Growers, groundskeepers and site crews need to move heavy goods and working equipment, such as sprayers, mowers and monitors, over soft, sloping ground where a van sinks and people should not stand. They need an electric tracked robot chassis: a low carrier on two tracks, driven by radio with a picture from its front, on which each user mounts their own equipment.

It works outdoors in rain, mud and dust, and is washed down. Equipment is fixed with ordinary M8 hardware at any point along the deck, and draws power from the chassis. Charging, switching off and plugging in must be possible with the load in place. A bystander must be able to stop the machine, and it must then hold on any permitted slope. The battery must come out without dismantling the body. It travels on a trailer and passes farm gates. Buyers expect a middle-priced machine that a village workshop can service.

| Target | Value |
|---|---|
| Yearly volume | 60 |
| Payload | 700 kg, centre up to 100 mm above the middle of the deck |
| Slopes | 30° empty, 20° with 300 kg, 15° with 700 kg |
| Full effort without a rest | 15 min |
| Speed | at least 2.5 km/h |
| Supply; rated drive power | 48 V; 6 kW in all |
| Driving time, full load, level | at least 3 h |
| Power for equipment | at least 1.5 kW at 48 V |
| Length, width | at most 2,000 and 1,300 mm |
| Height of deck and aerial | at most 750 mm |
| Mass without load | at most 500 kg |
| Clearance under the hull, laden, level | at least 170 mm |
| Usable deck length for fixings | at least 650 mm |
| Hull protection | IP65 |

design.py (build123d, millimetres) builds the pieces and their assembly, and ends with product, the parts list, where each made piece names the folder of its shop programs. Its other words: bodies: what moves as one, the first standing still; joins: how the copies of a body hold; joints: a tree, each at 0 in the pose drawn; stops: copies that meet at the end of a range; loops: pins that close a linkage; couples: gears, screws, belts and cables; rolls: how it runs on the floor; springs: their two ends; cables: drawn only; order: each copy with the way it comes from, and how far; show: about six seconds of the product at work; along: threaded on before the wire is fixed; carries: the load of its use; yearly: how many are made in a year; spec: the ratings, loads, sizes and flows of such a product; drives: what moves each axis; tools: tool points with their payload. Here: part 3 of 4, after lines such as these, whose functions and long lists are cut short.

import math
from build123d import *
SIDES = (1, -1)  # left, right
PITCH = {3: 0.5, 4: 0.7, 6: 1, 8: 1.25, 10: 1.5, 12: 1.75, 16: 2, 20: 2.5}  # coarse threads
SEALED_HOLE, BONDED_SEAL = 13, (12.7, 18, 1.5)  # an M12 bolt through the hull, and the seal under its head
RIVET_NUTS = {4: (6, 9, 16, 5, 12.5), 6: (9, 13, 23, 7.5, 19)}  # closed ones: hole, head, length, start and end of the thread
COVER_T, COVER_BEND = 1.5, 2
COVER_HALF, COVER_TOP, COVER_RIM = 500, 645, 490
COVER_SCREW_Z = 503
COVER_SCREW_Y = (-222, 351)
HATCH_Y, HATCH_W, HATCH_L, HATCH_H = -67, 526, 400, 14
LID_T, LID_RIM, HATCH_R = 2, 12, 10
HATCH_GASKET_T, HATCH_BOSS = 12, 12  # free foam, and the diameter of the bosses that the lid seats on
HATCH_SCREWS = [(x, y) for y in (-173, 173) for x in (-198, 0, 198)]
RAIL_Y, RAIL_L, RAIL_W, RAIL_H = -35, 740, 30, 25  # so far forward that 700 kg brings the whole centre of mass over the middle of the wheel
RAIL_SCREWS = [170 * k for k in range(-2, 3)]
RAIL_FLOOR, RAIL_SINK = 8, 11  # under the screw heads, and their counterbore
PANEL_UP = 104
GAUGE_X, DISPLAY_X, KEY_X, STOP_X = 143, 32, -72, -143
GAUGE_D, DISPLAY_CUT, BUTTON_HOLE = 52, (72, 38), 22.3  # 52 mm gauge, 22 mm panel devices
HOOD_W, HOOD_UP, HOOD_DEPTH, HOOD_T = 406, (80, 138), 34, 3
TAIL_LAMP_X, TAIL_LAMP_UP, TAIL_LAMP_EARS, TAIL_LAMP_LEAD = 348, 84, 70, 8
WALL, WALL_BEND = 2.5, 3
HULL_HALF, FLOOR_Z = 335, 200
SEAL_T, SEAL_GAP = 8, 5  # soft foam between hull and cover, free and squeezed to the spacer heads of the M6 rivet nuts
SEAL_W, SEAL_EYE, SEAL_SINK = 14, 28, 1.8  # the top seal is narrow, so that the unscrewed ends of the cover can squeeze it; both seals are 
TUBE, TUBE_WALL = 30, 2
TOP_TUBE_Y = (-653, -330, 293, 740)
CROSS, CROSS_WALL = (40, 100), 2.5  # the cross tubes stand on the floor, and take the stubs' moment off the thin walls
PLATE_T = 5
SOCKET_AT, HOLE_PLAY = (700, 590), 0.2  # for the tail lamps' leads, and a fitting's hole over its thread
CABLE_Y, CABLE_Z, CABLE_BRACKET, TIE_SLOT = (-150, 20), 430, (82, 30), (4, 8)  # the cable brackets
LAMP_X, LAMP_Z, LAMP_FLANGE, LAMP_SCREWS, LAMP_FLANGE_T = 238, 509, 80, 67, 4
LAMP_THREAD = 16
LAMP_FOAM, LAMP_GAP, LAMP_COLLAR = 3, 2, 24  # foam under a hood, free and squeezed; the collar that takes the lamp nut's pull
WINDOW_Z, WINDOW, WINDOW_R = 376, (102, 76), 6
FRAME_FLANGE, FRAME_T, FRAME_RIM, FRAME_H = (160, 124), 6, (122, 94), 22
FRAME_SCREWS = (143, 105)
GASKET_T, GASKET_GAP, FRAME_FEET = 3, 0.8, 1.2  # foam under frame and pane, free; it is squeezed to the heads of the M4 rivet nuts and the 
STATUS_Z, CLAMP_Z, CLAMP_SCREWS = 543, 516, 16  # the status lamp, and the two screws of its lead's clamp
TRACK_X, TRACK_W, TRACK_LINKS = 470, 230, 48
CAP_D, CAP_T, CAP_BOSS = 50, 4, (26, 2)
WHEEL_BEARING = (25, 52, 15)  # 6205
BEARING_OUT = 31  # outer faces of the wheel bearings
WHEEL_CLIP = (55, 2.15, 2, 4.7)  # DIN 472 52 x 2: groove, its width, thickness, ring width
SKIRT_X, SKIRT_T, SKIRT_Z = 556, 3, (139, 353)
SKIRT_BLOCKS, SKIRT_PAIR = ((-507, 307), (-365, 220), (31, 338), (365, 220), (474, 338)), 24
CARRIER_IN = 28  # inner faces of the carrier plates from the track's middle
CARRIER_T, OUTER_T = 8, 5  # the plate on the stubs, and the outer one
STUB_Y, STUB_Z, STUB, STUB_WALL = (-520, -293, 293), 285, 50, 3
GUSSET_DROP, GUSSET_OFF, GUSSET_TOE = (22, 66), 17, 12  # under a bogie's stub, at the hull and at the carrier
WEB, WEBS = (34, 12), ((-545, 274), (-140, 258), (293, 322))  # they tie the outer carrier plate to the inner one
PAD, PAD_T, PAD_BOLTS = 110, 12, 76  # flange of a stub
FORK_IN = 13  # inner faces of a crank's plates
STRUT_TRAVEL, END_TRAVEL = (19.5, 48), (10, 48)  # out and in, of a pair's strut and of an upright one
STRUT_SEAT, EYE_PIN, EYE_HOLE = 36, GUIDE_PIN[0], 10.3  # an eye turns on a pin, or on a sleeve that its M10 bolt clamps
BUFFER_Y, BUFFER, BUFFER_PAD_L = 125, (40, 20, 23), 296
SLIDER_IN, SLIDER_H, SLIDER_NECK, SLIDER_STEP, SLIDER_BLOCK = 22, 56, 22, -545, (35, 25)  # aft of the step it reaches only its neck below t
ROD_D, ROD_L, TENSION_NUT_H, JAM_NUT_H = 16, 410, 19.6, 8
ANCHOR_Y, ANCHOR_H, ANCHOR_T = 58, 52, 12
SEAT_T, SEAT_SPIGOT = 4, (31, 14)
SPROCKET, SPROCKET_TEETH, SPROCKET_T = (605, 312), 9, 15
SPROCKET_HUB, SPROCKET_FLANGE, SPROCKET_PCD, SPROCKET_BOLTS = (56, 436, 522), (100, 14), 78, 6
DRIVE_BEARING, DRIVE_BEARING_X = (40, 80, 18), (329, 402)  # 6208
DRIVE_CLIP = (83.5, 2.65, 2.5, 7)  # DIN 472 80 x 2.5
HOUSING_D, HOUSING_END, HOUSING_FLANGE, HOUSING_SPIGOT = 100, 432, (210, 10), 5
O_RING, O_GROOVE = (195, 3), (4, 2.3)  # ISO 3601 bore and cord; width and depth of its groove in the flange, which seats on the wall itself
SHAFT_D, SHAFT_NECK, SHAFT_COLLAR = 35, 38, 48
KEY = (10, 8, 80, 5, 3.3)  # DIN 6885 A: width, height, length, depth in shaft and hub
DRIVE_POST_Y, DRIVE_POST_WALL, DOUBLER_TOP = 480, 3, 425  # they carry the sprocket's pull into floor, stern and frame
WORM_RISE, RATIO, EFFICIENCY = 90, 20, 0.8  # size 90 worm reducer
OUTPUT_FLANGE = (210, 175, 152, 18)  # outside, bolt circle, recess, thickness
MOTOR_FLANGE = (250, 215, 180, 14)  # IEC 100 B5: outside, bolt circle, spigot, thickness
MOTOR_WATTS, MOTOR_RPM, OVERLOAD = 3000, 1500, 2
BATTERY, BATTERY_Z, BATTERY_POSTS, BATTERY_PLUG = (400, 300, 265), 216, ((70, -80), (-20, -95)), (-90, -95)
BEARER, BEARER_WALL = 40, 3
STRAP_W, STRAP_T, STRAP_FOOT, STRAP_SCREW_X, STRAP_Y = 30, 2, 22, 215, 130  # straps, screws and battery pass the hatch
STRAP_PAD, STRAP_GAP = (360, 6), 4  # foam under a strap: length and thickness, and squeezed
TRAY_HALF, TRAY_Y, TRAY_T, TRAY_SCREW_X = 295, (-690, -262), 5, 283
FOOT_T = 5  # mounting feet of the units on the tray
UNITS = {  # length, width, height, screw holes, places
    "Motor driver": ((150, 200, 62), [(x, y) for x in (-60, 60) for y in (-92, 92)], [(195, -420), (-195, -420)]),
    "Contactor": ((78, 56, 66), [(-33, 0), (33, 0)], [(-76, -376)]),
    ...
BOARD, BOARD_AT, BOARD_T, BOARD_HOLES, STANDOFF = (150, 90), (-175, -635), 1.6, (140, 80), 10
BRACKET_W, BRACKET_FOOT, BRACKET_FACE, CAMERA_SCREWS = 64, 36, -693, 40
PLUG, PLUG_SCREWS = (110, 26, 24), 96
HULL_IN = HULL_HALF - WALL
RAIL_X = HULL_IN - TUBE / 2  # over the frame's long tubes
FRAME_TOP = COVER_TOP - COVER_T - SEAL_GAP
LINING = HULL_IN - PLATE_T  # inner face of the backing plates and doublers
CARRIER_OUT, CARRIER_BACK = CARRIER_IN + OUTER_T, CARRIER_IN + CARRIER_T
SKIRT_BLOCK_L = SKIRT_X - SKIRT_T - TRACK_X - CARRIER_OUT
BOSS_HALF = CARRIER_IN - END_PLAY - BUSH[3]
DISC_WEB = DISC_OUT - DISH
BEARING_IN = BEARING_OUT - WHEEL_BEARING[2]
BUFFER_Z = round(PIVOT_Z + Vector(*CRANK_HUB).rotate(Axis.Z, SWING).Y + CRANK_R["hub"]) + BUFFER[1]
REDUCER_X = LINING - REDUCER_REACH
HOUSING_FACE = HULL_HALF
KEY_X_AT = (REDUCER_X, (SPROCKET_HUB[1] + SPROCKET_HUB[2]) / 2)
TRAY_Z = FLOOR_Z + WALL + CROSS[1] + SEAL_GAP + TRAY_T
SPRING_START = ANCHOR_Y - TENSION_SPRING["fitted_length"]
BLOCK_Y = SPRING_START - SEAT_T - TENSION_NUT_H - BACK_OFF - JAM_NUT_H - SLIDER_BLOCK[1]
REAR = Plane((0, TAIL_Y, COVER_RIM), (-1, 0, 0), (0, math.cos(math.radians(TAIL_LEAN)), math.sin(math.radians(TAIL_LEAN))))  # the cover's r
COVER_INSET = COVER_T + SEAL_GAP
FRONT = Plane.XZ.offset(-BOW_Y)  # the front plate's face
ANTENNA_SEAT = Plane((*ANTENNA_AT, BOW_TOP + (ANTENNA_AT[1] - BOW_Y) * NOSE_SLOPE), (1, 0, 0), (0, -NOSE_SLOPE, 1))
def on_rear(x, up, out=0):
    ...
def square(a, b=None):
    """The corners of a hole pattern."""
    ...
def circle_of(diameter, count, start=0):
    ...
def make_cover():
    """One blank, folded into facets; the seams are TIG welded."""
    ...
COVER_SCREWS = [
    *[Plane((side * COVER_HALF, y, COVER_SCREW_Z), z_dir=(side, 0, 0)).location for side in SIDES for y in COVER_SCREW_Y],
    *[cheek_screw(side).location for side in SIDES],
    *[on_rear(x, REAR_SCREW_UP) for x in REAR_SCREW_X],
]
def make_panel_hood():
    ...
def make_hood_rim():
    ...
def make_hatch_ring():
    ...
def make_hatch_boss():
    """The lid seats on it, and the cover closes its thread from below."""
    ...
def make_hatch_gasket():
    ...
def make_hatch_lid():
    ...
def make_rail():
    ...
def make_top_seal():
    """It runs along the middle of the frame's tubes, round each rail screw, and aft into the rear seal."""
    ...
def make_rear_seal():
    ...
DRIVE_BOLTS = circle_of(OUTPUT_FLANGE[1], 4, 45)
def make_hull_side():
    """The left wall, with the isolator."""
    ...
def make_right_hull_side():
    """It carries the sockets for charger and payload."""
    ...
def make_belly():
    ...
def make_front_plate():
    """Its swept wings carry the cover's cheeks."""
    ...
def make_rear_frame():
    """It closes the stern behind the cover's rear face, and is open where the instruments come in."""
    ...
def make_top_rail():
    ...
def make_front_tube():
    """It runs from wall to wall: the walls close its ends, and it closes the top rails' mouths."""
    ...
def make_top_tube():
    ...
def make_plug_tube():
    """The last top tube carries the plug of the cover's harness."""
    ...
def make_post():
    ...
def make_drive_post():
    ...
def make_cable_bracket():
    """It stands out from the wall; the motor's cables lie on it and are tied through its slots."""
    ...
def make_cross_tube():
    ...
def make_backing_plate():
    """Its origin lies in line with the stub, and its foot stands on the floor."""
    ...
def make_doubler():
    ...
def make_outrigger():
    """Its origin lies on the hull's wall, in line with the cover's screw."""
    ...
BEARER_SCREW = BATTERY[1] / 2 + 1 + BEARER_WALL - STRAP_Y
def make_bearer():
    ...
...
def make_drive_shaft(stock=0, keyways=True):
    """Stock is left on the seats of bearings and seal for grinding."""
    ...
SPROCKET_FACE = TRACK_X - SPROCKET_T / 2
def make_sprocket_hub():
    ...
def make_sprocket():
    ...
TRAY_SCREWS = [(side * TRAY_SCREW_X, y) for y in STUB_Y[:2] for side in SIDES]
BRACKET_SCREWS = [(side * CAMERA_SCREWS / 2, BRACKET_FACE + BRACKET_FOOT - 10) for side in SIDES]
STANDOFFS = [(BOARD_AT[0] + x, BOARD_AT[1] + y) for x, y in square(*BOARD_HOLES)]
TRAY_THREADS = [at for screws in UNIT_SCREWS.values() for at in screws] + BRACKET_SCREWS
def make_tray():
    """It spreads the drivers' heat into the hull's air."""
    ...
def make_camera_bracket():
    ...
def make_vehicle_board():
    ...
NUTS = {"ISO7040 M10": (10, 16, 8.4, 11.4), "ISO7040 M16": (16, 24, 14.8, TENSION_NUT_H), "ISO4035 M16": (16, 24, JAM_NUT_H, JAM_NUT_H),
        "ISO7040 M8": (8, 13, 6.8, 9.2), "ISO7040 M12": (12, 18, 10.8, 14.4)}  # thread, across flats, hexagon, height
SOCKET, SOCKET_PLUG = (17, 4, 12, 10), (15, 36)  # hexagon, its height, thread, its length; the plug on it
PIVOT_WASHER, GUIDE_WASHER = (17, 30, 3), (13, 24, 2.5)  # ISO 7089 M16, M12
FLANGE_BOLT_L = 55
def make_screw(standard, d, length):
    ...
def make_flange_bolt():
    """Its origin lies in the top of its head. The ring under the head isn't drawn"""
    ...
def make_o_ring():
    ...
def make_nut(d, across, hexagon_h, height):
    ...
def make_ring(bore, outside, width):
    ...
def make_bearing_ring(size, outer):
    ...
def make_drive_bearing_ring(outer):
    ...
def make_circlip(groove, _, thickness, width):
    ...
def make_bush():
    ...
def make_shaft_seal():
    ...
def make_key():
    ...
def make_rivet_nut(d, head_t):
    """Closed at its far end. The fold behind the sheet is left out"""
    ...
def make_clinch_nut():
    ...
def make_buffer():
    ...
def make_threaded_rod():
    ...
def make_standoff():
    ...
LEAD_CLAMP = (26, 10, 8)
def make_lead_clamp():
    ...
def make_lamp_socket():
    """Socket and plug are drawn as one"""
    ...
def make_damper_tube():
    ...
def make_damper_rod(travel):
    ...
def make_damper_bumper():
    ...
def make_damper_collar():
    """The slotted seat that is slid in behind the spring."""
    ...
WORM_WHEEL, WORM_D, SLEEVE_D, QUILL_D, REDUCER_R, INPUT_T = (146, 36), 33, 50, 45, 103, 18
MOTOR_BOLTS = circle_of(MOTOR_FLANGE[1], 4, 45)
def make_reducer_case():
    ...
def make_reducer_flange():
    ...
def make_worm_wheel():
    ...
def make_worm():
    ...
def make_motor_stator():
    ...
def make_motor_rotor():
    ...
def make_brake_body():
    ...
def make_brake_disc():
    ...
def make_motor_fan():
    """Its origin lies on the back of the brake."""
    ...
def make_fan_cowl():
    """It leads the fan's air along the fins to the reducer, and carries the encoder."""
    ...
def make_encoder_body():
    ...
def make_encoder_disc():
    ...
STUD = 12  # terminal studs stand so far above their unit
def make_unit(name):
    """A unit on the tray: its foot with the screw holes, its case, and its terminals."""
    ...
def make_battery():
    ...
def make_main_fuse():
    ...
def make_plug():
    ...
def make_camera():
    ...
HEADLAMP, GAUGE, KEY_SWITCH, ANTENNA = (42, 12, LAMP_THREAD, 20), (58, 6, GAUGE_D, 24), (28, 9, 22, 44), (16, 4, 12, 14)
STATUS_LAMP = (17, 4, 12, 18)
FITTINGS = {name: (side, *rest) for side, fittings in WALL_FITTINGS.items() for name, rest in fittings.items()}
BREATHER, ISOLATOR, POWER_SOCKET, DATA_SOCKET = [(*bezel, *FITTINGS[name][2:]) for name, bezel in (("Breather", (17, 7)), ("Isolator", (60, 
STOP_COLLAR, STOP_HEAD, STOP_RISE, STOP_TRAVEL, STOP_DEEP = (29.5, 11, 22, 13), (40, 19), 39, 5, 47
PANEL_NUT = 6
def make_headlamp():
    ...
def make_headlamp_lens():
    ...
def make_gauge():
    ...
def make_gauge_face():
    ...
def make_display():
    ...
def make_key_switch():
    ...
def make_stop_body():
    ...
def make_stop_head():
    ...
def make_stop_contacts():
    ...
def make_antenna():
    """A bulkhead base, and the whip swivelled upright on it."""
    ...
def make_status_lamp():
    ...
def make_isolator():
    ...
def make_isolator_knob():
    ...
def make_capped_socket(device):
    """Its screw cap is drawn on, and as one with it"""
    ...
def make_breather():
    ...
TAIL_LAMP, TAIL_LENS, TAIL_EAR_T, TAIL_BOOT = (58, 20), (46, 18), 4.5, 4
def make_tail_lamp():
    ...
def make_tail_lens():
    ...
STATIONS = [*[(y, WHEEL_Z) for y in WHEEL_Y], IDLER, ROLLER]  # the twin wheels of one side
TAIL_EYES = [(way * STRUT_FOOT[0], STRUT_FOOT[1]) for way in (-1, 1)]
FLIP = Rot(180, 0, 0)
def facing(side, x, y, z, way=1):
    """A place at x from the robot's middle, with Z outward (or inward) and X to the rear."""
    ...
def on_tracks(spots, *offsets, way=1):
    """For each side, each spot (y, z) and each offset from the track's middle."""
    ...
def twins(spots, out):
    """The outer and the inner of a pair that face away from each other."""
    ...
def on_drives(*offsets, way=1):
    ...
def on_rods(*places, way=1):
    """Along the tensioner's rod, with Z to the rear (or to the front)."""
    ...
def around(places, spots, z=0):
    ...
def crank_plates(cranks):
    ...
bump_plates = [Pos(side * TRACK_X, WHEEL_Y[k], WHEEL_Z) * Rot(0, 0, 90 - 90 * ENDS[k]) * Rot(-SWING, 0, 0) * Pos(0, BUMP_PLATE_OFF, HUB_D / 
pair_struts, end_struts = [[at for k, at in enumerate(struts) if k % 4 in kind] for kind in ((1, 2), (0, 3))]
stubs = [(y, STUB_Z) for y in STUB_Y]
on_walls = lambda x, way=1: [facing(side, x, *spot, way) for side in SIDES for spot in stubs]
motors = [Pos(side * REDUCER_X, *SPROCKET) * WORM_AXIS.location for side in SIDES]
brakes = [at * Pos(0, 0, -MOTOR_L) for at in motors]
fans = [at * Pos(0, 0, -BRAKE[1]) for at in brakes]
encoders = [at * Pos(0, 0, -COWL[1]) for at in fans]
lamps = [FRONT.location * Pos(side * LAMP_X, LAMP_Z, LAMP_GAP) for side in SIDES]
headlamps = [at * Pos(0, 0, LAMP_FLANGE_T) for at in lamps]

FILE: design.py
window = FRONT.location * Pos(0, WINDOW_Z, GASKET_GAP)
tail_lamps = [on_rear(side * TAIL_LAMP_X, TAIL_LAMP_UP, GASKET_GAP) for side in SIDES]
gauge, display, key_switch, stop = [on_rear(x, PANEL_UP) for x in (GAUGE_X, DISPLAY_X, KEY_X, STOP_X)]
behind = lambda at, panel: at * Pos(0, 0, -panel) * FLIP
antenna, status_lamp, lead_clamp = ANTENNA_SEAT.location, FRONT.location * Pos(0, STATUS_Z), FRONT.location * Pos(0, CLAMP_Z)
on_wall = {name: facing(side, HULL_HALF, *at) for name, (side, at, _, _) in FITTINGS.items()}
main_fuse = Pos(BATTERY_POSTS[0][0], HATCH_Y + BATTERY_POSTS[0][1], BATTERY_Z + BATTERY[2] + STUD)
sockets = [facing(side, HULL_HALF, *SOCKET_AT) for side in SIDES]
camera = Plane.XZ.offset(-BRACKET_FACE).location * Pos(0, WINDOW_Z)
plug = Plane.XZ.offset(TUBE / 2 + GASKET_GAP - TOP_TUBE_Y[3]).location * Pos(0, FRAME_TOP - TUBE / 2)
hatch = Pos(0, HATCH_Y, COVER_TOP)
tray = Pos(0, 0, TRAY_Z)
on_tray = lambda name: [tray * Pos(*at) for at in UNITS[name][2]]
rail_screws = [(side * RAIL_X, RAIL_Y + y) for side in SIDES for y in RAIL_SCREWS]
rivet_nuts = [*[Pos(*at, FRAME_TOP) for at in rail_screws], *[at * Pos(0, 0, -COVER_INSET) for at in COVER_SCREWS], *around([tray], TRAY_SCREWS, -TRAY_T - SEAL_GAP)]
small_rivet_nuts = [*around([window], square(*FRAME_SCREWS), -GASKET_GAP), *around(lamps, square(LAMP_SCREWS), -LAMP_GAP),
                    *around([plug], circle_of(PLUG_SCREWS, 2), -GASKET_GAP), *around(tail_lamps, circle_of(TAIL_LAMP_EARS, 2), -GASKET_GAP)]
carrier_bolts, flange_bolts = around(on_walls(LINING, -1), square(PAD_BOLTS)), around(on_drives(HOUSING_FACE + HOUSING_FLANGE[1]), DRIVE_BOLTS)
straps = [Pos(0, HATCH_Y + way * STRAP_Y, BATTERY_Z) for way in (-1, 1)]

if __name__ == "__main__":
    top_rail, top_tube, post, cross_tube = make_top_rail(), make_top_tube(), make_post(), make_cross_tube()
    backing_plate, doubler, outrigger, bearer, battery_strap = make_backing_plate(), make_doubler(), make_outrigger(), make_bearer(), make_battery_strap()
    rail, lamp_hood, lamp_gasket, skirt, track = make_rail(), make_lamp_hood(), make_lamp_gasket(), make_skirt(), make_track()
    carrier_plate, stub, stub_flange, buffer_pad, anchor, skirt_block = make_carrier_plate(), make_stub(), make_stub_flange(), make_buffer_pad(), make_anchor(), make_skirt_block()
    end_crank_plate, inner_crank_plate, bump_plate, pivot_boss, pivot_pin = make_end_crank_plate(), make_inner_crank_plate(), make_bump_plate(), make_pivot_boss(), make_pivot_pin()
    hub, axle, wheel_disc, roller_disc, cap = make_hub(), make_axle(), make_wheel_disc(), make_roller_disc(), make_cap()
    slider_plate, slider_block, guide_bush, guide_sleeve, spring_seat = make_slider_plate(), make_slider_block(), make_guide_bush(), make_guide_sleeve(), make_spring_seat()
    strut_spring, end_spring, tension_spring, damper_tube, damper_bumper = make_strut_spring(), make_end_spring(), make_tension_spring(), make_damper_tube(), make_damper_bumper()
    damper_rod, end_rod, motor_fan, fan_cowl = make_damper_rod(STRUT_TRAVEL), make_damper_rod(END_TRAVEL), make_motor_fan(), make_fan_cowl()
    outer_plate, carrier_web, gusset, guide_bolt, eye_sleeve = make_outer_carrier_plate(), make_carrier_web(), make_gusset(), make_guide_bolt(), make_eye_sleeve()
    guide_washer, flange_bolt, power_socket, power_nut = make_ring(*GUIDE_WASHER), make_flange_bolt(), make_capped_socket(POWER_SOCKET), make_nut(POWER_SOCKET[2], 36, PANEL_NUT, PANEL_NUT)
    housing, o_ring, drive_shaft, sprocket_hub, sprocket = make_bearing_housing(), make_o_ring(), make_drive_shaft(), make_sprocket_hub(), make_sprocket()
    reducer_case, reducer_flange, worm_wheel, worm, stator, rotor = make_reducer_case(), make_reducer_flange(), make_worm_wheel(), make_worm(), make_motor_stator(), make_motor_rotor()
    brake_body, brake_disc, encoder_body, encoder_disc = make_brake_body(), make_brake_disc(), make_encoder_body(), make_encoder_disc()

    wheel_outer, wheel_inner, drive_outer, drive_inner = make_bearing_ring(WHEEL_BEARING, True), make_bearing_ring(WHEEL_BEARING, False), make_drive_bearing_ring(True), make_drive_bearing_ring(False)
    wheel_clip, drive_clip, bush, shaft_seal, key, buffer = make_circlip(*WHEEL_CLIP), make_circlip(*DRIVE_CLIP), make_bush(), make_shaft_seal(), make_key(), make_buffer()
    drive_post, cable_bracket, hatch_boss, stop_tube, strap_pad = make_drive_post(), make_cable_bracket(), make_hatch_boss(), make_stop_tube(), make_strap_pad()
    rivet_nut, small_rivet_nut, clinch_nut, bonded_seal = make_rivet_nut(6, SEAL_GAP), make_rivet_nut(4, GASKET_GAP), make_clinch_nut(), make_ring(*BONDED_SEAL)
    threaded_rod, standoff, lamp_socket, pivot_washer = make_threaded_rod(), make_standoff(), make_lamp_socket(), make_ring(*PIVOT_WASHER)
    strut_nut, pivot_nut, jam_nut, buffer_nut, flange_nut = [make_nut(*sizes) for sizes in NUTS.values()]
    fitting_nut, damper_collar = make_nut(SOCKET[2], 17, PANEL_NUT, PANEL_NUT), make_damper_collar()
    headlamp, headlamp_lens, headlamp_nut, tail_lamp, tail_lens = make_headlamp(), make_headlamp_lens(), make_nut(LAMP_THREAD, 22, PANEL_NUT, PANEL_NUT), make_tail_lamp(), make_tail_lens()
    driver, bus_bar = make_unit("Motor driver"), make_unit("Bus bar")
    cap_screw, cover_screw, skirt_screw, front_screw, clamp_screw = [make_screw("ISO7380", *size) for size in ((8, 20), (6, 25), (6, 12), (4, 16), (4, 8))]
    rail_screw, tray_screw, strap_screw, hatch_screw, fuse_screw, sprocket_screw = [make_screw("ISO4762", *size) for size in ((6, 30), (6, 25), (6, 10), (6, 12), (8, 16), (10, 30))]
    plug_screw, unit_screw, bracket_screw, board_screw = [make_screw("ISO4762", *size) for size in ((4, 16), (4, 10), (4, 8), (3, 6))]
    carrier_bolt, motor_bolt, eye_bolt = [make_screw("ISO4017", *size) for size in ((12, 25), (12, 50), (10, 50))]

    assembly = Compound(children=[
        Location() * make_belly(),  # Belly-1
        Pos(HULL_HALF - WALL / 2, 0, 0) * make_hull_side(),  # Hull side-1
        Pos(WALL / 2 - HULL_HALF, 0, 0) * make_right_hull_side(),  # Right hull side-1
        Location() * make_front_plate(),  # Front plate-1
        Location() * make_rear_frame(),  # Rear frame-1
        *[Pos(side * RAIL_X, 0, FRAME_TOP - TUBE / 2) * top_rail for side in SIDES],  # Top rail
        Pos(0, TOP_TUBE_Y[0], FRAME_TOP - TUBE / 2) * make_front_tube(),  # Front tube-1
        *[Pos(0, y, FRAME_TOP - TUBE / 2) * top_tube for y in TOP_TUBE_Y[1:3]],  # Top tube
        Pos(0, TOP_TUBE_Y[3], FRAME_TOP - TUBE / 2) * make_plug_tube(),  # Plug tube-1
        *[Pos(side * RAIL_X, y, STUB_Z + PAD / 2) * post for side in SIDES for y in STUB_Y],  # Post
        *[Pos(0, y, FLOOR_Z + WALL + CROSS[1] / 2) * cross_tube for y in STUB_Y],  # Cross tube
        *[Pos(side * (HULL_IN - PLATE_T / 2), *spot) * backing_plate for side in SIDES for spot in stubs],  # Backing plate
        *[Pos(side * (HULL_IN - PLATE_T / 2), 0, 0) * doubler for side in SIDES],  # Doubler
        *[Pos(side * RAIL_X, DRIVE_POST_Y, FLOOR_Z + WALL) * drive_post for side in SIDES],  # Drive post
        *[Pos(side * HULL_IN, y, CABLE_Z) * Rot(0, 0, 90 - 90 * side) * cable_bracket for side in SIDES for y in CABLE_Y],  # Cable bracket
        *[Pos(side * HULL_HALF, y, COVER_SCREW_Z) * Rot(0, 0, 90 - 90 * side) * outrigger for side in SIDES for y in COVER_SCREW_Y],  # Outrigger
        *[Pos(0, HATCH_Y + way * (STRAP_Y + BEARER_SCREW), BATTERY_Z - BEARER_WALL) * Rot(0, 0, 90 + 90 * way) * bearer for way in (-1, 1)],  # Bearer
        *[at * FLIP * clinch_nut for at in around(straps, circle_of(2 * STRAP_SCREW_X, 2), -BEARER_WALL)],  # Clinch nut
        *[at * rivet_nut for at in rivet_nuts],  # Rivet nut
        *[at * small_rivet_nut for at in small_rivet_nuts],  # Small rivet nut
        Pos(0, 0, FRAME_TOP - SEAL_SINK) * make_top_seal(),  # Top seal-1
        on_rear(0, 0, -COVER_INSET - SEAL_SINK) * make_rear_seal(),  # Rear seal-1
        *[at * lamp_socket for at in sockets],  # Lamp socket
        *[behind(at, WALL) * fitting_nut for at in sockets],  # Socket nut
        Location() * make_cover(),  # Cover-1
        REAR.location * make_panel_hood(),  # Panel hood-1
        REAR.offset(HOOD_DEPTH).location * make_hood_rim(),  # Hood rim-1
        hatch * make_hatch_ring(),  # Hatch ring-1
        *[at * hatch_boss for at in around([hatch], HATCH_SCREWS)],  # Hatch boss
        hatch * Pos(0, 0, HATCH_H - LID_T / 2 - HATCH_GASKET_T) * make_hatch_gasket(),  # Hatch gasket-1
        hatch * Pos(0, 0, HATCH_H) * make_hatch_lid(),  # Hatch lid-1
        *[at * hatch_screw for at in around([hatch], HATCH_SCREWS, HATCH_H)],  # Hatch screw
        *[at * cover_screw for at in COVER_SCREWS],  # Cover screw
        *[Pos(side * RAIL_X, RAIL_Y, COVER_TOP) * Rot(0, 0, 90) * rail for side in SIDES],  # Rail
        *[Pos(*at, COVER_TOP + RAIL_FLOOR) * rail_screw for at in rail_screws],  # Rail screw
        window * make_window_frame(),  # Window frame-1
        window * Pos(0, 0, FRAME_FEET) * make_pane(),  # Pane-1
        window * Pos(0, 0, -GASKET_GAP) * make_window_gasket(),  # Window gasket-1
        *[at * lamp_hood for at in lamps],  # Lamp hood
        *[at * Pos(0, 0, -LAMP_GAP) * lamp_gasket for at in lamps],  # Lamp gasket
        *[at * front_screw for at in around([window], square(*FRAME_SCREWS), FRAME_T) + around(lamps, square(LAMP_SCREWS), LAMP_FLANGE_T)],  # Front screw
        *[at * headlamp for at in headlamps],  # Headlamp
        *[at * headlamp_lens for at in headlamps],  # Headlamp lens
        *[behind(at, LAMP_GAP + WALL) * headlamp_nut for at in lamps],  # Headlamp nut
        *[at * tail_lamp for at in tail_lamps],  # Tail lamp
        *[at * tail_lens for at in tail_lamps],  # Tail lens
        *[at * front_screw for at in around(tail_lamps, circle_of(TAIL_LAMP_EARS, 2), TAIL_EAR_T)],  # Tail screw
        gauge * make_gauge(),  # Gauge-1
        gauge * make_gauge_face(),  # Gauge face-1
        behind(gauge, COVER_T) * make_nut(GAUGE_D, 58, PANEL_NUT, PANEL_NUT),  # Gauge nut-1
        display * make_display(),  # Display-1
        key_switch * make_key_switch(),  # Key switch-1
        behind(key_switch, COVER_T) * make_nut(22, 27, PANEL_NUT, PANEL_NUT),  # Key switch nut-1
        stop * make_stop_body(),  # Stop body-1
        stop * make_stop_head(),  # Stop head-1
        stop * make_stop_contacts(),  # Stop contacts-1
        behind(stop, COVER_T) * make_ring(22, 29, PANEL_NUT),  # Stop nut-1
        antenna * make_antenna(),  # Antenna-1
        behind(antenna, WALL) * fitting_nut,  # Antenna nut-1
        status_lamp * make_status_lamp(),  # Status lamp-1
        behind(status_lamp, WALL) * fitting_nut,  # Status lamp nut-1
        behind(lead_clamp, WALL) * make_lead_clamp(),  # Lead clamp-1
        *[at * clamp_screw for at in around([lead_clamp], circle_of(CLAMP_SCREWS, 2))],  # Clamp screw
        on_wall["Breather"] * make_breather(),  # Breather-1
        behind(on_wall["Breather"], WALL) * fitting_nut,  # Breather nut-1
        on_wall["Isolator"] * make_isolator(),  # Isolator-1
        on_wall["Isolator"] * make_isolator_knob(),  # Isolator knob-1
        behind(on_wall["Isolator"], WALL) * make_nut(ISOLATOR[2], 55, PANEL_NUT, PANEL_NUT),  # Isolator nut-1
        on_wall["Charge socket"] * power_socket,  # Charge socket-1
        behind(on_wall["Charge socket"], WALL) * power_nut,  # Charge socket nut-1
        on_wall["Payload socket"] * power_socket,  # Payload socket-1
        behind(on_wall["Payload socket"], WALL) * power_nut,  # Payload socket nut-1
        on_wall["Data socket"] * make_capped_socket(DATA_SOCKET),  # Data socket-1
        behind(on_wall["Data socket"], WALL) * fitting_nut,  # Data socket nut-1
        *[Pos(side * (TRACK_X - CARRIER_IN - CARRIER_T / 2), 0, 0) * carrier_plate for side in SIDES],  # Carrier plate
        *[Pos(side * (TRACK_X + CARRIER_IN + OUTER_T / 2), 0, 0) * outer_plate for side in SIDES],  # Outer carrier plate
        *[Pos(side * TRACK_X, *at) * carrier_web for side in SIDES for at in WEBS],  # Carrier web
        *[Pos(side * (HULL_HALF + PAD_T), y + way * GUSSET_OFF, STUB_Z - STUB / 2) * Rot(0, 0, 90 - 90 * side) * gusset for side in SIDES for y in STUB_Y[1:] for way in (-1, 1)],  # Gusset
        *[at * stub for at in on_walls(HULL_HALF + PAD_T)],  # Stub
        *[at * stub_flange for at in on_walls(HULL_HALF)],  # Stub flange
        *[at * bonded_seal for at in carrier_bolts],  # Bonded seal
        *[at * Pos(0, 0, BONDED_SEAL[2]) * carrier_bolt for at in carrier_bolts],  # Carrier bolt
        *[Pos(side * TRACK_X, 0, BUFFER_Z) * buffer_pad for side in SIDES],  # Buffer pad
        *[Pos(side * TRACK_X, way * BUFFER_Y, BUFFER_Z) * FLIP * buffer for side in SIDES for way in (-1, 1)],  # Buffer
        *[Pos(side * TRACK_X, way * BUFFER_Y, BUFFER_Z + PLATE_T) * buffer_nut for side in SIDES for way in (-1, 1)],  # Buffer nut
        *[at * anchor for at in on_rods(ANCHOR_Y)],  # Anchor
        *[at * skirt_block for at in on_tracks(SKIRT_BLOCKS, CARRIER_OUT + SKIRT_BLOCK_L)],  # Skirt block
        *[Pos(side * (SKIRT_X - SKIRT_T / 2), 0, 0) * skirt for side in SIDES],  # Skirt
        *[at * skirt_screw for at in around(on_tracks(SKIRT_BLOCKS, SKIRT_X - TRACK_X), circle_of(SKIRT_PAIR, 2))],  # Skirt screw
        *[at * end_crank_plate for at in crank_plates((0, 3))],  # End crank plate
        *[at * inner_crank_plate for at in crank_plates((1, 2))],  # Inner crank plate
        *[at * bump_plate for at in bump_plates],  # Bump plate
        *[at * pivot_boss for at in on_tracks(PIVOTS, 0)],  # Pivot boss
        *[at * bush for at in twins(PIVOTS, BOSS_HALF)],  # Bush
        *[at * pivot_pin for at in on_tracks(PIVOTS, CARRIER_OUT)],  # Pivot pin
        *[at * pivot_washer for at in on_tracks(PIVOTS, -CARRIER_BACK, way=-1)],  # Pivot washer
        *[at * pivot_nut for at in on_tracks(PIVOTS, -CARRIER_BACK - PIVOT_WASHER[2], way=-1)],  # Pivot nut
        *[at * damper_tube for at in pair_struts],  # Damper tube
        *[at * damper_rod for at in pair_struts],  # Damper rod
        *[at * damper_collar for at in pair_struts],  # Damper collar
        *[at * Pos(0, 0, STRUT_SEAT) * strut_spring for at in pair_struts],  # Strut spring
        *[at * damper_tube for at in end_struts],  # End damper tube
        *[at * end_rod for at in end_struts],  # End damper rod
        *[at * damper_collar for at in end_struts],  # End damper collar
        *[at * damper_bumper for at in end_struts],  # End damper bumper
        *[at * Pos(0, 0, STRUT_SEAT) * end_spring for at in end_struts],  # End spring
        *[at * eye_sleeve for at in on_tracks(CRANK_EYES + TAIL_EYES, -FORK_IN)],  # Eye sleeve
        *[at * eye_bolt for at in on_tracks(CRANK_EYES + TAIL_EYES, FORK_IN + PLATE_T)],  # Strut bolt
        *[at * strut_nut for at in on_tracks(CRANK_EYES + TAIL_EYES, -FORK_IN - PLATE_T, way=-1)],  # Strut nut
        *[at * guide_bolt for at in on_tracks(CARRIER_BOLTS, CARRIER_OUT)],  # Guide bolt
        *[at * guide_washer for at in on_tracks(CARRIER_BOLTS, -CARRIER_BACK, way=-1)],  # Guide washer
        *[at * flange_nut for at in on_tracks(CARRIER_BOLTS, -CARRIER_BACK - GUIDE_WASHER[2], way=-1)],  # Guide nut
        *[at * guide_bush for at in twins(CARRIER_BOLTS[:2], CARRIER_IN - GUIDE_BUSH_L)],  # Guide bush
        *[at * guide_sleeve for at in on_tracks(CARRIER_BOLTS[2:], -CARRIER_IN)],  # Guide sleeve
        *[Pos(side * (TRACK_X + way * (SLIDER_IN + PLATE_T / 2)), 0, 0) * slider_plate for side in SIDES for way in (1, -1)],  # Slider plate
        *[at * slider_block for at in on_rods(BLOCK_Y)],  # Slider block
        *[at * threaded_rod for at in on_rods(BLOCK_Y, way=-1)],  # Tension rod
        *[at * pivot_nut for at in on_rods(SPRING_START - SEAT_T, way=-1)],  # Tension nut
        *[at * jam_nut for at in on_rods(BLOCK_Y + SLIDER_BLOCK[1])],  # Jam nut
        *[at * spring_seat for at in on_rods(SPRING_START - SEAT_T)],  # Spring seat
        *[at * tension_spring for at in on_rods(SPRING_START)],  # Tension spring
        *[at * stop_tube for at in on_rods(ANCHOR_Y + ANCHOR_T, way=-1)],  # Stop tube
        *[at * hub for at in on_tracks(STATIONS, 0)],  # Hub
        *[at * wheel_outer for at in twins(STATIONS, BEARING_IN)],  # Wheel bearing outer ring
        *[at * wheel_inner for at in twins(STATIONS, BEARING_IN)],  # Wheel bearing inner ring
        *[at * wheel_clip for at in on_tracks(STATIONS, BEARING_OUT)],  # Wheel circlip
        *[at * axle for at in on_tracks(STATIONS, 0)],  # Axle
        *[at * wheel_disc for at in twins(STATIONS[:5], 0)],  # Wheel disc
        *[at * roller_disc for at in twins(STATIONS[5:], 0)],  # Roller disc
        *[at * cap for at in twins(STATIONS, DISC_WEB) + on_drives(SPROCKET_HUB[2])],  # Cap
        *[at * Pos(0, 0, CAP_T + CAP_BOSS[1]) * cap_screw for at in twins(STATIONS, DISC_WEB) + on_drives(SPROCKET_HUB[2])],  # Cap screw
        *[Pos(side * TRACK_X, 0, 0) * track for side in SIDES],  # Track
        *[at * housing for at in on_drives(0)],  # Bearing housing
        *[at * o_ring for at in on_drives(HOUSING_FACE + O_GROOVE[1] / 2)],  # Housing O-ring
        *[at * drive_outer for at in on_drives(*DRIVE_BEARING_X)],  # Drive bearing outer ring
        *[at * drive_inner for at in on_drives(*DRIVE_BEARING_X)],  # Drive bearing inner ring
        *[at * drive_clip for at in on_drives(DRIVE_BEARING_X[0], way=-1)],  # Drive circlip
        *[at * shaft_seal for at in on_drives(HOUSING_END - 1, way=-1)],  # Shaft seal
        *[at * drive_shaft for at in on_drives(0)],  # Drive shaft
        *[at * Pos(SHAFT_D / 2 - KEY[3], 0, 0) * Rot(0, 90, 0) * key for at in on_drives(*KEY_X_AT)],  # Key
        *[at * sprocket_hub for at in on_drives(0)],  # Sprocket hub
        *[at * sprocket for at in on_drives(SPROCKET_FACE)],  # Sprocket
        *[at * sprocket_screw for at in around(on_drives(SPROCKET_FACE + SPROCKET_T), circle_of(SPROCKET_PCD, SPROCKET_BOLTS, 30))],  # Sprocket screw
        *[at * flange_bolt for at in flange_bolts],  # Flange bolt
        *[at * FLIP * flange_nut for at in around(on_drives(LINING - OUTPUT_FLANGE[3]), DRIVE_BOLTS)],  # Flange nut
        *[at * FLIP * motor_bolt for at in around(motors, MOTOR_BOLTS, -MOTOR_FLANGE[3])],  # Motor bolt
        *[at * flange_nut for at in around(motors, MOTOR_BOLTS, INPUT_T)],  # Motor nut
        *[Pos(side * REDUCER_X, *SPROCKET) * reducer_case for side in SIDES],  # Reducer case
        *[at * reducer_flange for at in on_drives(REDUCER_X)],  # Reducer flange
        *[at * worm_wheel for at in on_drives(REDUCER_X)],  # Worm wheel
        *[at * worm for at in motors],  # Worm
        *[at * stator for at in motors],  # Motor stator
        *[at * rotor for at in motors],  # Motor rotor
        *[at * brake_body for at in brakes],  # Brake body
        *[at * brake_disc for at in brakes],  # Brake disc
        *[at * motor_fan for at in fans],  # Motor fan
        *[at * fan_cowl for at in encoders],  # Fan cowl
        *[at * encoder_body for at in encoders],  # Encoder body
        *[at * encoder_disc for at in encoders],  # Encoder disc
        Pos(0, HATCH_Y, BATTERY_Z) * make_battery(),  # Battery-1
        main_fuse * make_main_fuse(),  # Main fuse-1
        main_fuse * Pos(0, 0, FOOT_T) * fuse_screw,  # Fuse screw-1
        *[at * battery_strap for at in straps],  # Battery strap
        *[at * Pos(0, 0, BATTERY[2] + STRAP_GAP) * strap_pad for at in straps],  # Strap pad
        *[at * strap_screw for at in around(straps, circle_of(2 * STRAP_SCREW_X, 2), STRAP_T)],  # Strap screw
        tray * make_tray(),  # Tray-1
        *[at * tray_screw for at in around([tray], TRAY_SCREWS)],  # Tray screw
        *[at * driver for at in on_tray("Motor driver")],  # Motor driver
        *[at * make_unit("Contactor") for at in on_tray("Contactor")],  # Contactor
        *[at * bus_bar for at in on_tray("Bus bar")],  # Bus bar
        *[at * make_unit("Fuse box") for at in on_tray("Fuse box")],  # Fuse box
        *[at * make_unit("Payload diode") for at in on_tray("Payload diode")],  # Payload diode
        *[at * make_unit("Converter") for at in on_tray("Converter")],  # Converter
        *[at * make_unit("Receiver") for at in on_tray("Receiver")],  # Receiver
        *[at * unit_screw for at in around([tray], TRAY_THREADS[:-2], FOOT_T)],  # Unit screw
        tray * Pos(0, BRACKET_FACE) * make_camera_bracket(),  # Camera bracket-1
        camera * make_camera(),  # Camera-1
        *[at * bracket_screw for at in around([tray], BRACKET_SCREWS, WALL) + around([camera * FLIP], circle_of(CAMERA_SCREWS, 2), WALL)],  # Bracket screw
        plug * make_plug(),  # Cover plug-1
        *[at * plug_screw for at in around([plug], circle_of(PLUG_SCREWS, 2), FOOT_T)],  # Plug screw
        *[at * standoff for at in around([tray], STANDOFFS)],  # Standoff
        tray * Pos(*BOARD_AT, STANDOFF) * make_vehicle_board(),  # Vehicle board-1
        *[at * board_screw for at in around([tray], STANDOFFS, STANDOFF + BOARD_T)],  # Board screw
    ])

# ---------------------------------------------------------------- product

BLACK, SATIN, ZINC = "black paint", "#26272b paint", "zinc steel"
S235, S355, ALU = "mild steel S235", "structural steel S355", "aluminium 6061-T6"
MADE = {  # material, finish
    **dict.fromkeys(["Belly", "Hull side", "Right hull side", "Front plate", "Rear frame", "Top rail", "Front tube", "Top tube", "Plug tube", "Post", "Cross tube", "Backing plate", "Drive post", "Outrigger", "Bearer",
                     "Cable bracket", "Stub", "Skirt block", "Slider block"], (S235, SATIN)),
    **dict.fromkeys(["Doubler", "Skirt"], (S355, SATIN)),
    **dict.fromkeys(["Cover", "Panel hood", "Hood rim", "Hatch ring", "Hatch boss", "Stop tube"], (S235, BLACK)),
    **dict.fromkeys(["Carrier plate", "Outer carrier plate", "Carrier web", "Gusset", "Stub flange", "Buffer pad", "Anchor", "End crank plate", "Inner crank plate", "Pivot boss", "Hub", "Slider plate"], (S355, BLACK)),
    **dict.fromkeys(["Top seal", "Rear seal", "Hatch gasket", "Lamp gasket", "Strap pad", "Window gasket"], ("foam", "black foam")),
    **dict.fromkeys(["Wheel disc", "Roller disc"], ("PA6", "#2a2b30 plastic")),
    **dict.fromkeys(["Pivot pin", "Guide bolt", "Guide bush", "Guide sleeve", "Eye sleeve", "Spring seat", "Axle"], ("steel C45", ZINC)),
    **dict.fromkeys(["Battery strap", "Camera bracket"], (S235, ZINC)),
    **dict.fromkeys(["Strut spring", "End spring", "Tension spring"], ("spring steel", "dark grey paint")),
    **dict.fromkeys(["Window frame", "Cap", "Bearing housing"], (ALU, BLACK)),
    "Hatch lid": ("aluminium 5052-H32", "aluminium"), "Tray": ("aluminium 5052-H32", "aluminium"), "Rail": ("aluminium 6063-T6", "anodised aluminium"),
    "Pane": ("PC", "#1c2028 clear plastic"), "Lamp hood": ("PA12", "black plastic"), "Vehicle board": ("FR4", "green"),
    "Drive shaft": ("alloy steel 42CrMo4", ZINC), "Sprocket hub": ("steel C45", BLACK), "Sprocket": ("steel C45", BLACK), "Bump plate": (S355, BLACK),
}


def bought(name, finish, material, grams, *threads):
    return {"bought": name, "finish": finish, "material": material, "grams": grams, **({"threads": list(threads)} if threads else {})}


def thread(male, d, start, end, at=(0, 0), pitch=None):
    return {"male": male, "d": d, "pitch": pitch or PITCH[d], "from": [*at, start], "to": [*at, end]}


def panel_thread(device):
    return thread(True, device[2], -device[3], 0, pitch=1.5)


def nut_thread(device):
    return thread(False, device[2], 0, PANEL_NUT, pitch=1.5)


def rivet_thread(d):
    return thread(False, d, -RIVET_NUTS[d][3], -RIVET_NUTS[d][4])


MOTOR = f"brushless motor 48 V 3 kW {MOTOR_RPM} rpm, flange IEC 100 B5, with fan, thermistor, spring-applied brake 32 N m and 1024-pulse encoder"
REDUCER = f"worm gear reducer size 90, {RATIO}:1, bore 35, output flange 210, with oil thermistor"
DAMPER = "coil-over damper 220 x 68, eyes 16 x 25.6 with sealed PTFE-lined bushes"
END_DAMPER = "coil-over damper 210 x 58 with bumper, eyes 16 x 25.6 with sealed PTFE-lined bushes"
MAIN_SWITCH = "battery isolator switch 300 A 60 V, panel mounting, IP67, with locknut"
CHARGE, OUTLET = [f"keyed two-pole {use} socket 50 A with {poles}, M30 x 1.5, IP67, with cap and locknut" for use, poles in (("charging", "shrouded pins"), ("power", "sleeves"))]
DATA, PILOT = "keyed five-pole CAN socket M12 x 1.5, IP67, with cap and locknut", "LED pilot lamp 12 V 0.2 W, white, M12, IP67"
STOP = "emergency stop switch for a 22 mm hole, IP65, with a 40 mm twist-release head and two NC contacts"
VENT_PLUG = "membrane breather plug M12 x 1.5, IP67, with locknut"
LAMP_SOCKET = "keyed two-pole panel socket M12 x 1.5 with its plug, 4 A, IP67, with locknut"
LAMP, REAR_LAMP, METER, KEYED, AERIAL = "LED headlamp 12 V 10 W, M16, IP67", "LED tail lamp 12 V 1 W, red, IP67", "battery gauge 12 V, CAN, 52 mm, IP65", "key switch 22 mm, 2 positions, IP65", "whip antenna 2.4 GHz on a swivel base, M12, IP67"
BOUGHT = {
    **{name: {"bought": size, "finish": "blackened steel"} for name, size in {"Cover screw": "ISO7380 M6x25", "Hatch screw": "ISO4762 M6x12", "Skirt screw": "ISO7380 M6x12", "Clamp screw": "ISO7380 M4x8"}.items()},  # black zinc flake
    **{name: {"bought": size, "finish": "stainless steel"} for name, size in {"Cap screw": "ISO7380 M8x20", "Front screw": "ISO7380 M4x16", "Tail screw": "ISO7380 M4x16"}.items()},
    **{name: {"bought": size} for name, size in {
        "Rail screw": "ISO4762 M6x30", "Tray screw": "ISO4762 M6x25", "Strap screw": "ISO4762 M6x10", "Unit screw": "ISO4762 M4x10", "Bracket screw": "ISO4762 M4x8", "Plug screw": "ISO4762 M4x16",
        "Board screw": "ISO4762 M3x6", "Sprocket screw": "ISO4762 M10x30", "Carrier bolt": "ISO4017 M12x25", "Fuse screw": "ISO4762 M8x16", "Motor bolt": "ISO4017 M12x50", "Strut bolt": "ISO4017 M10x50",
        "Guide washer": "ISO7089 M12", "Buffer nut": "ISO7040 M8", "Strut nut": "ISO7040 M10", "Guide nut": "ISO7040 M12", "Flange nut": "ISO7040 M12", "Motor nut": "ISO7040 M12",
        "Pivot nut": "ISO7040 M16", "Pivot washer": "ISO7089 M16", "Tension nut": "ISO7040 M16", "Jam nut": "ISO4035 M16", "Clinch nut": "CLINCH M6",
        "Tension rod": f"ROD M{ROD_D}x{ROD_L}", "Wheel bearing outer ring": "BEARING 6205", "Wheel bearing inner ring": "BEARING 6205"}.items()},
    "Drive bearing outer ring": bought("ball bearing 6208-2RS, 40 x 80 x 18", "bright steel", "bearing steel 100Cr6", 240),
    "Drive bearing inner ring": bought("ball bearing 6208-2RS, 40 x 80 x 18", "bright steel", "bearing steel 100Cr6", 130),
    "Wheel circlip": bought("bore circlip DIN 472 52 x 2, groove 55 x 2.15", "blackened steel", "spring steel", 9) | {"flexible": True},
    "Drive circlip": bought("bore circlip DIN 472 80 x 2.5, groove 83.5 x 2.65", "blackened steel", "spring steel", 22) | {"flexible": True},
    "Bush": bought("flanged sintered bush 25 x 32 x 20, flange 39 x 3.5", "bronze", "sintered bronze SINT-A50, oil-soaked", 50),
    "Shaft seal": bought("rotary shaft seal 40 x 62 x 7, type AS, nbr", "black rubber", "rubber", 27),
    "Key": bought("parallel key DIN6885 A 10 x 8 x 80, steel C45", "bright steel", "steel C45", 48),

    "Rivet nut": bought(f"closed blind rivet nut M6 with a spacer head 13 x {SEAL_GAP}, sheet 0.5-3, steel", ZINC, ZINC, 8, rivet_thread(6)),
    "Small rivet nut": bought("closed blind rivet nut M4, flat head, sheet 0.5-3, steel", ZINC, ZINC, 2, rivet_thread(4)),
    "Bonded seal": bought("bonded seal washer M12, 12.7 x 18 x 1.5, steel with a nitrile lip", ZINC, ZINC, 1),
    "Flange bolt": bought(f"countersunk sealing screw M12 x {FLANGE_BOLT_L}, 10.9, with a nitrile ring under its 90 degree head", "blackened steel", "steel", 52, thread(True, 12, -FLANGE_BOLT_L, -10)),
    "Housing O-ring": bought("O-ring 195 x 3, NBR 70", "black rubber", "rubber NBR", 5),
    "Lead clamp": bought("cable saddle for a 4 mm lead, with two blind M4 threads", "aluminium", ALU, 4, *[thread(False, 4, 0, LEAD_CLAMP[2] - 1, at) for at in circle_of(CLAMP_SCREWS, 2)]),
    "Buffer": bought("rubber bump stop 40 x 20 with an M8 stud", "black rubber", "rubber", 50, thread(True, 8, 0, -BUFFER[2])),
    "Standoff": bought("brass board pillar M3 x 10 with a 6 mm stud", "brass", "brass", 2, thread(True, 3, 0, -6), thread(False, 3, STANDOFF, STANDOFF - 7)),
    "Lamp socket": bought(LAMP_SOCKET, "black plastic", "PA6", 10, panel_thread(SOCKET)), "Socket nut": bought(LAMP_SOCKET, "black plastic", "PA6", 1, nut_thread(SOCKET)),
    "Track": bought("rubber track 230 x 72 x 48, endless belt with steel cores and cords", "black rubber", "rubber", 35000),
    "Damper tube": bought(DAMPER, "blackened steel", "steel", 330), "Damper rod": bought(DAMPER, "chrome", "steel", 160), "Damper collar": bought(DAMPER, "blackened steel", "steel", 60),
    "End damper tube": bought(END_DAMPER, "blackened steel", "steel", 330), "End damper rod": bought(END_DAMPER, "chrome", "steel", 150),
    "End damper collar": bought(END_DAMPER, "blackened steel", "steel", 60), "End damper bumper": bought(END_DAMPER, "black rubber", "rubber", 6),
    "Reducer case": bought(REDUCER, "#3c6aa0 paint", "aluminium A380", 7200), "Reducer flange": bought(REDUCER, "#3c6aa0 paint", "aluminium A380", 1600),
    "Worm wheel": bought(REDUCER, "bronze", "phosphor bronze", 3600), "Worm": bought(REDUCER, "bright steel", "case-hardening steel 16MnCr5", 1500),
    "Motor stator": bought(MOTOR, "dark grey paint", "aluminium and electrical steel", 10000), "Motor rotor": bought(MOTOR, "bright steel", "steel", 4500),
    "Brake body": bought(MOTOR, ZINC, S235, 3700), "Brake disc": bought(MOTOR, "dark grey paint", "steel", 400),
    "Motor fan": bought(MOTOR, "black plastic", "PA6-GF30", 70), "Fan cowl": bought(MOTOR, "dark grey paint", "aluminium 5052-H32", 400),
    "Encoder body": bought(MOTOR, "black plastic", "PA6-GF30", 150), "Encoder disc": bought(MOTOR, "bright steel", "steel", 30),
    "Battery": bought("lithium iron phosphate battery 48 V 100 Ah, with protection board, thermistors and charge meter on CAN, 200 A, 400 A for 10 s", "#2c4a78 plastic", "ABS", 38000,
                      thread(False, 8, BATTERY[2] + STUD, BATTERY[2] - 2, BATTERY_POSTS[0])),
    "Motor driver": bought("brushless motor driver 48 V, 80 A, 160 A peak, CAN, with encoder input and brake output", "aluminium", ALU, 1900),
    "Main fuse": bought("battery terminal fuse 200 A 58 V on its holder", "dark grey plastic", "PA6-GF30", 70),
    "Isolator": bought(MAIN_SWITCH, "black plastic", "PA6-GF30", 240, panel_thread(ISOLATOR)), "Isolator knob": bought(MAIN_SWITCH, "red plastic", "PA6-GF30", 20),
    "Isolator nut": bought(MAIN_SWITCH, "black plastic", "PA6-GF30", 8, nut_thread(ISOLATOR)),
    "Contactor": bought("sealed contactor 300 A with its own precharge, coil 12 V 3 W", "black plastic", "PA6-GF30", 420),
    "Bus bar": bought("insulated bus bar 300 A, four studs", "black plastic", "PA6-GF30", 170),
    "Payload socket": bought(OUTLET, "black plastic", "PA6", 60, panel_thread(POWER_SOCKET)), "Payload socket nut": bought(OUTLET, "black plastic", "PA6", 4, nut_thread(POWER_SOCKET)),
    "Charge socket": bought(CHARGE, "black plastic", "PA6", 60, panel_thread(POWER_SOCKET)), "Charge socket nut": bought(CHARGE, "black plastic", "PA6", 4, nut_thread(POWER_SOCKET)),
    "Data socket": bought(DATA, "black plastic", "PA6", 12, panel_thread(DATA_SOCKET)), "Data socket nut": bought(DATA, "black plastic", "PA6", 1, nut_thread(DATA_SOCKET)),
    "Status lamp": bought(PILOT, "black plastic", "PC", 8, panel_thread(STATUS_LAMP)), "Status lamp nut": bought(PILOT, "black plastic", "PA6", 1, nut_thread(STATUS_LAMP)),
    "Fuse box": bought("fuse box 58 V with fuses of 10 A and 40 A on a 200 A through bar, a fuse of 40 A on a stud of its own, and a minus stud", "black plastic", "PA6-GF30", 240),
    "Payload diode": bought("blocking diode module 100 A 200 V with an insulated base and two studs", "black plastic", "PA6-GF30", 160),
    "Converter": bought("DC-DC converter 48 V to 12 V 10 A, with enable input", "aluminium", ALU, 420),
    "Receiver": bought("radio link 2.4 GHz, 12 V 4 W: control receiver with serial output, and video transmitter with camera input", "black plastic", "ABS", 60),
    "Camera": bought("video camera 12 V 2 W with lens and coaxial output", "black plastic", "ABS", 220, *[thread(False, 4, 0, 10, at) for at in circle_of(CAMERA_SCREWS, 2)]),
    "Cover plug": bought("keyed 12-pole plug and socket, 10 A", "dark grey plastic", "PA6-GF30", 70),
    "Headlamp": bought(LAMP, BLACK, ALU, 50, panel_thread(HEADLAMP)), "Headlamp lens": bought(LAMP, "chrome", "PC", 3), "Headlamp nut": bought(LAMP, ZINC, "steel", 10, nut_thread(HEADLAMP)),
    "Tail lamp": bought(REAR_LAMP, "black plastic", "ASA", 35), "Tail lens": bought(REAR_LAMP, "#d0202c plastic", "acrylic", 15),
    "Gauge": bought(METER, "stainless steel", "stainless steel 304", 70, panel_thread(GAUGE)), "Gauge face": bought(METER, "#46546e plastic", "PC", 4), "Gauge nut": bought(METER, "black plastic", "PA6", 6, nut_thread(GAUGE)),
    "Display": bought("snap-in panel display 12 V 1 W, CAN, IP65", "#33343c plastic", "ABS", 45),
    "Key switch": bought(KEYED, "chrome", "zinc", 70, panel_thread(KEY_SWITCH)), "Key switch nut": bought(KEYED, ZINC, "steel", 12, nut_thread(KEY_SWITCH)),
    "Stop body": bought(STOP, "yellow plastic", "PA6", 14, panel_thread(STOP_COLLAR)), "Stop head": bought(STOP, "red plastic", "PA6", 14),
    "Stop contacts": bought(STOP, "grey plastic", "PA6", 28), "Stop nut": bought(STOP, "grey plastic", "PA6", 4, nut_thread(STOP_COLLAR)),
    "Breather": bought(VENT_PLUG, "black plastic", "PA6", 3, panel_thread(BREATHER)), "Breather nut": bought(VENT_PLUG, "black plastic", "PA6", 1, nut_thread(BREATHER)),
    "Antenna": bought(AERIAL, "black plastic", "ASA", 25, panel_thread(ANTENNA)), "Antenna nut": bought(AERIAL, "brass", "brass", 5, nut_thread(ANTENNA)),
}

UP, DOWN, AFT, FORE = [0, 0, 1], [0, 0, -1], [0, 1, 0], [0, -1, 0]
bodies, joins, joints, stops, loops, couples, springs, drives = {"hull": []}, [], [], [], [], [], [], []


def copies(piece, first=0, count=1):
    return [f"{piece}-{k + 1}" for k in range(first, first + count)]


def one(piece, k=0):
    return copies(piece, k)[0]


def join(kind, some, others):
    joins.extend([a, b, kind] for a in some for b in others)


def put(names, way=None, travel=100, **more):
    return {"put": [names] if isinstance(names, str) else names, **({"from": list(way), "travel": travel} if way else {}), **more}


def hinge(name, on, at, axis=(1, 0, 0), **more):
    joints.append({"name": name, "type": "hinge", "on": on, "moves": name, "at": list(at), "axis": list(axis), **more})


def swing_to(eye, pivot, fixed, length):
    """The small turn about +X, in degrees, that brings an eye on a crank to that distance from a fixed eye."""
    arm, span = Vector(eye) - Vector(pivot), Vector(fixed) - Vector(pivot)
    opened = math.degrees(math.acos((arm.length ** 2 + span.length ** 2 - length ** 2) / (2 * arm.length * span.length)))
    return round((arm.get_angle(span) - opened) * math.copysign(1, arm.cross(span).Z), 2)


def twin_wheel(k, name, carrier, side, spot):
    """Lists a twin wheel's body and joint; gives the steps that put its bearings in, and its discs on."""
    out, inward = [side, 0, 0], [-side, 0, 0]
    outer, inner = copies("Wheel bearing outer ring", 2 * k, 2), copies("Wheel bearing inner ring", 2 * k, 2)
    discs = copies("Roller disc", 2 * (k // 6), 2) if k % 6 == 5 else copies("Wheel disc", 2 * (k - k // 6), 2)
    caps, screws = copies("Cap", 2 * k, 2), copies("Cap screw", 2 * k, 2)
    bodies[name] = [one("Axle", k), *inner, *discs, *caps, *screws]
    bodies[carrier] += [one("Hub", k), *outer, one("Wheel circlip", k)]
    hinge(name, carrier, (side * TRACK_X, *spot))
    join("press", [one("Axle", k)], inner)
    bearings = [{"group": f"{name} axle", "steps": [put(one("Axle", k)), put([outer[1], inner[1]], inward, 60), put([outer[0], inner[0]], out, 60)]},
                put(f"@{name} axle", out, 120), put(one("Wheel circlip", k), out, 50)]
    fitting = [put(discs[0], out, 50), put(discs[1], path=[[-36 * side, 0, 0], [0, 0, 200 if k % 6 == 5 else -200]]),
               *[put(pair[j], way, 30) for pair in (caps, screws) for j, way in enumerate((out, inward))]]
    return discs, bearings, fitting
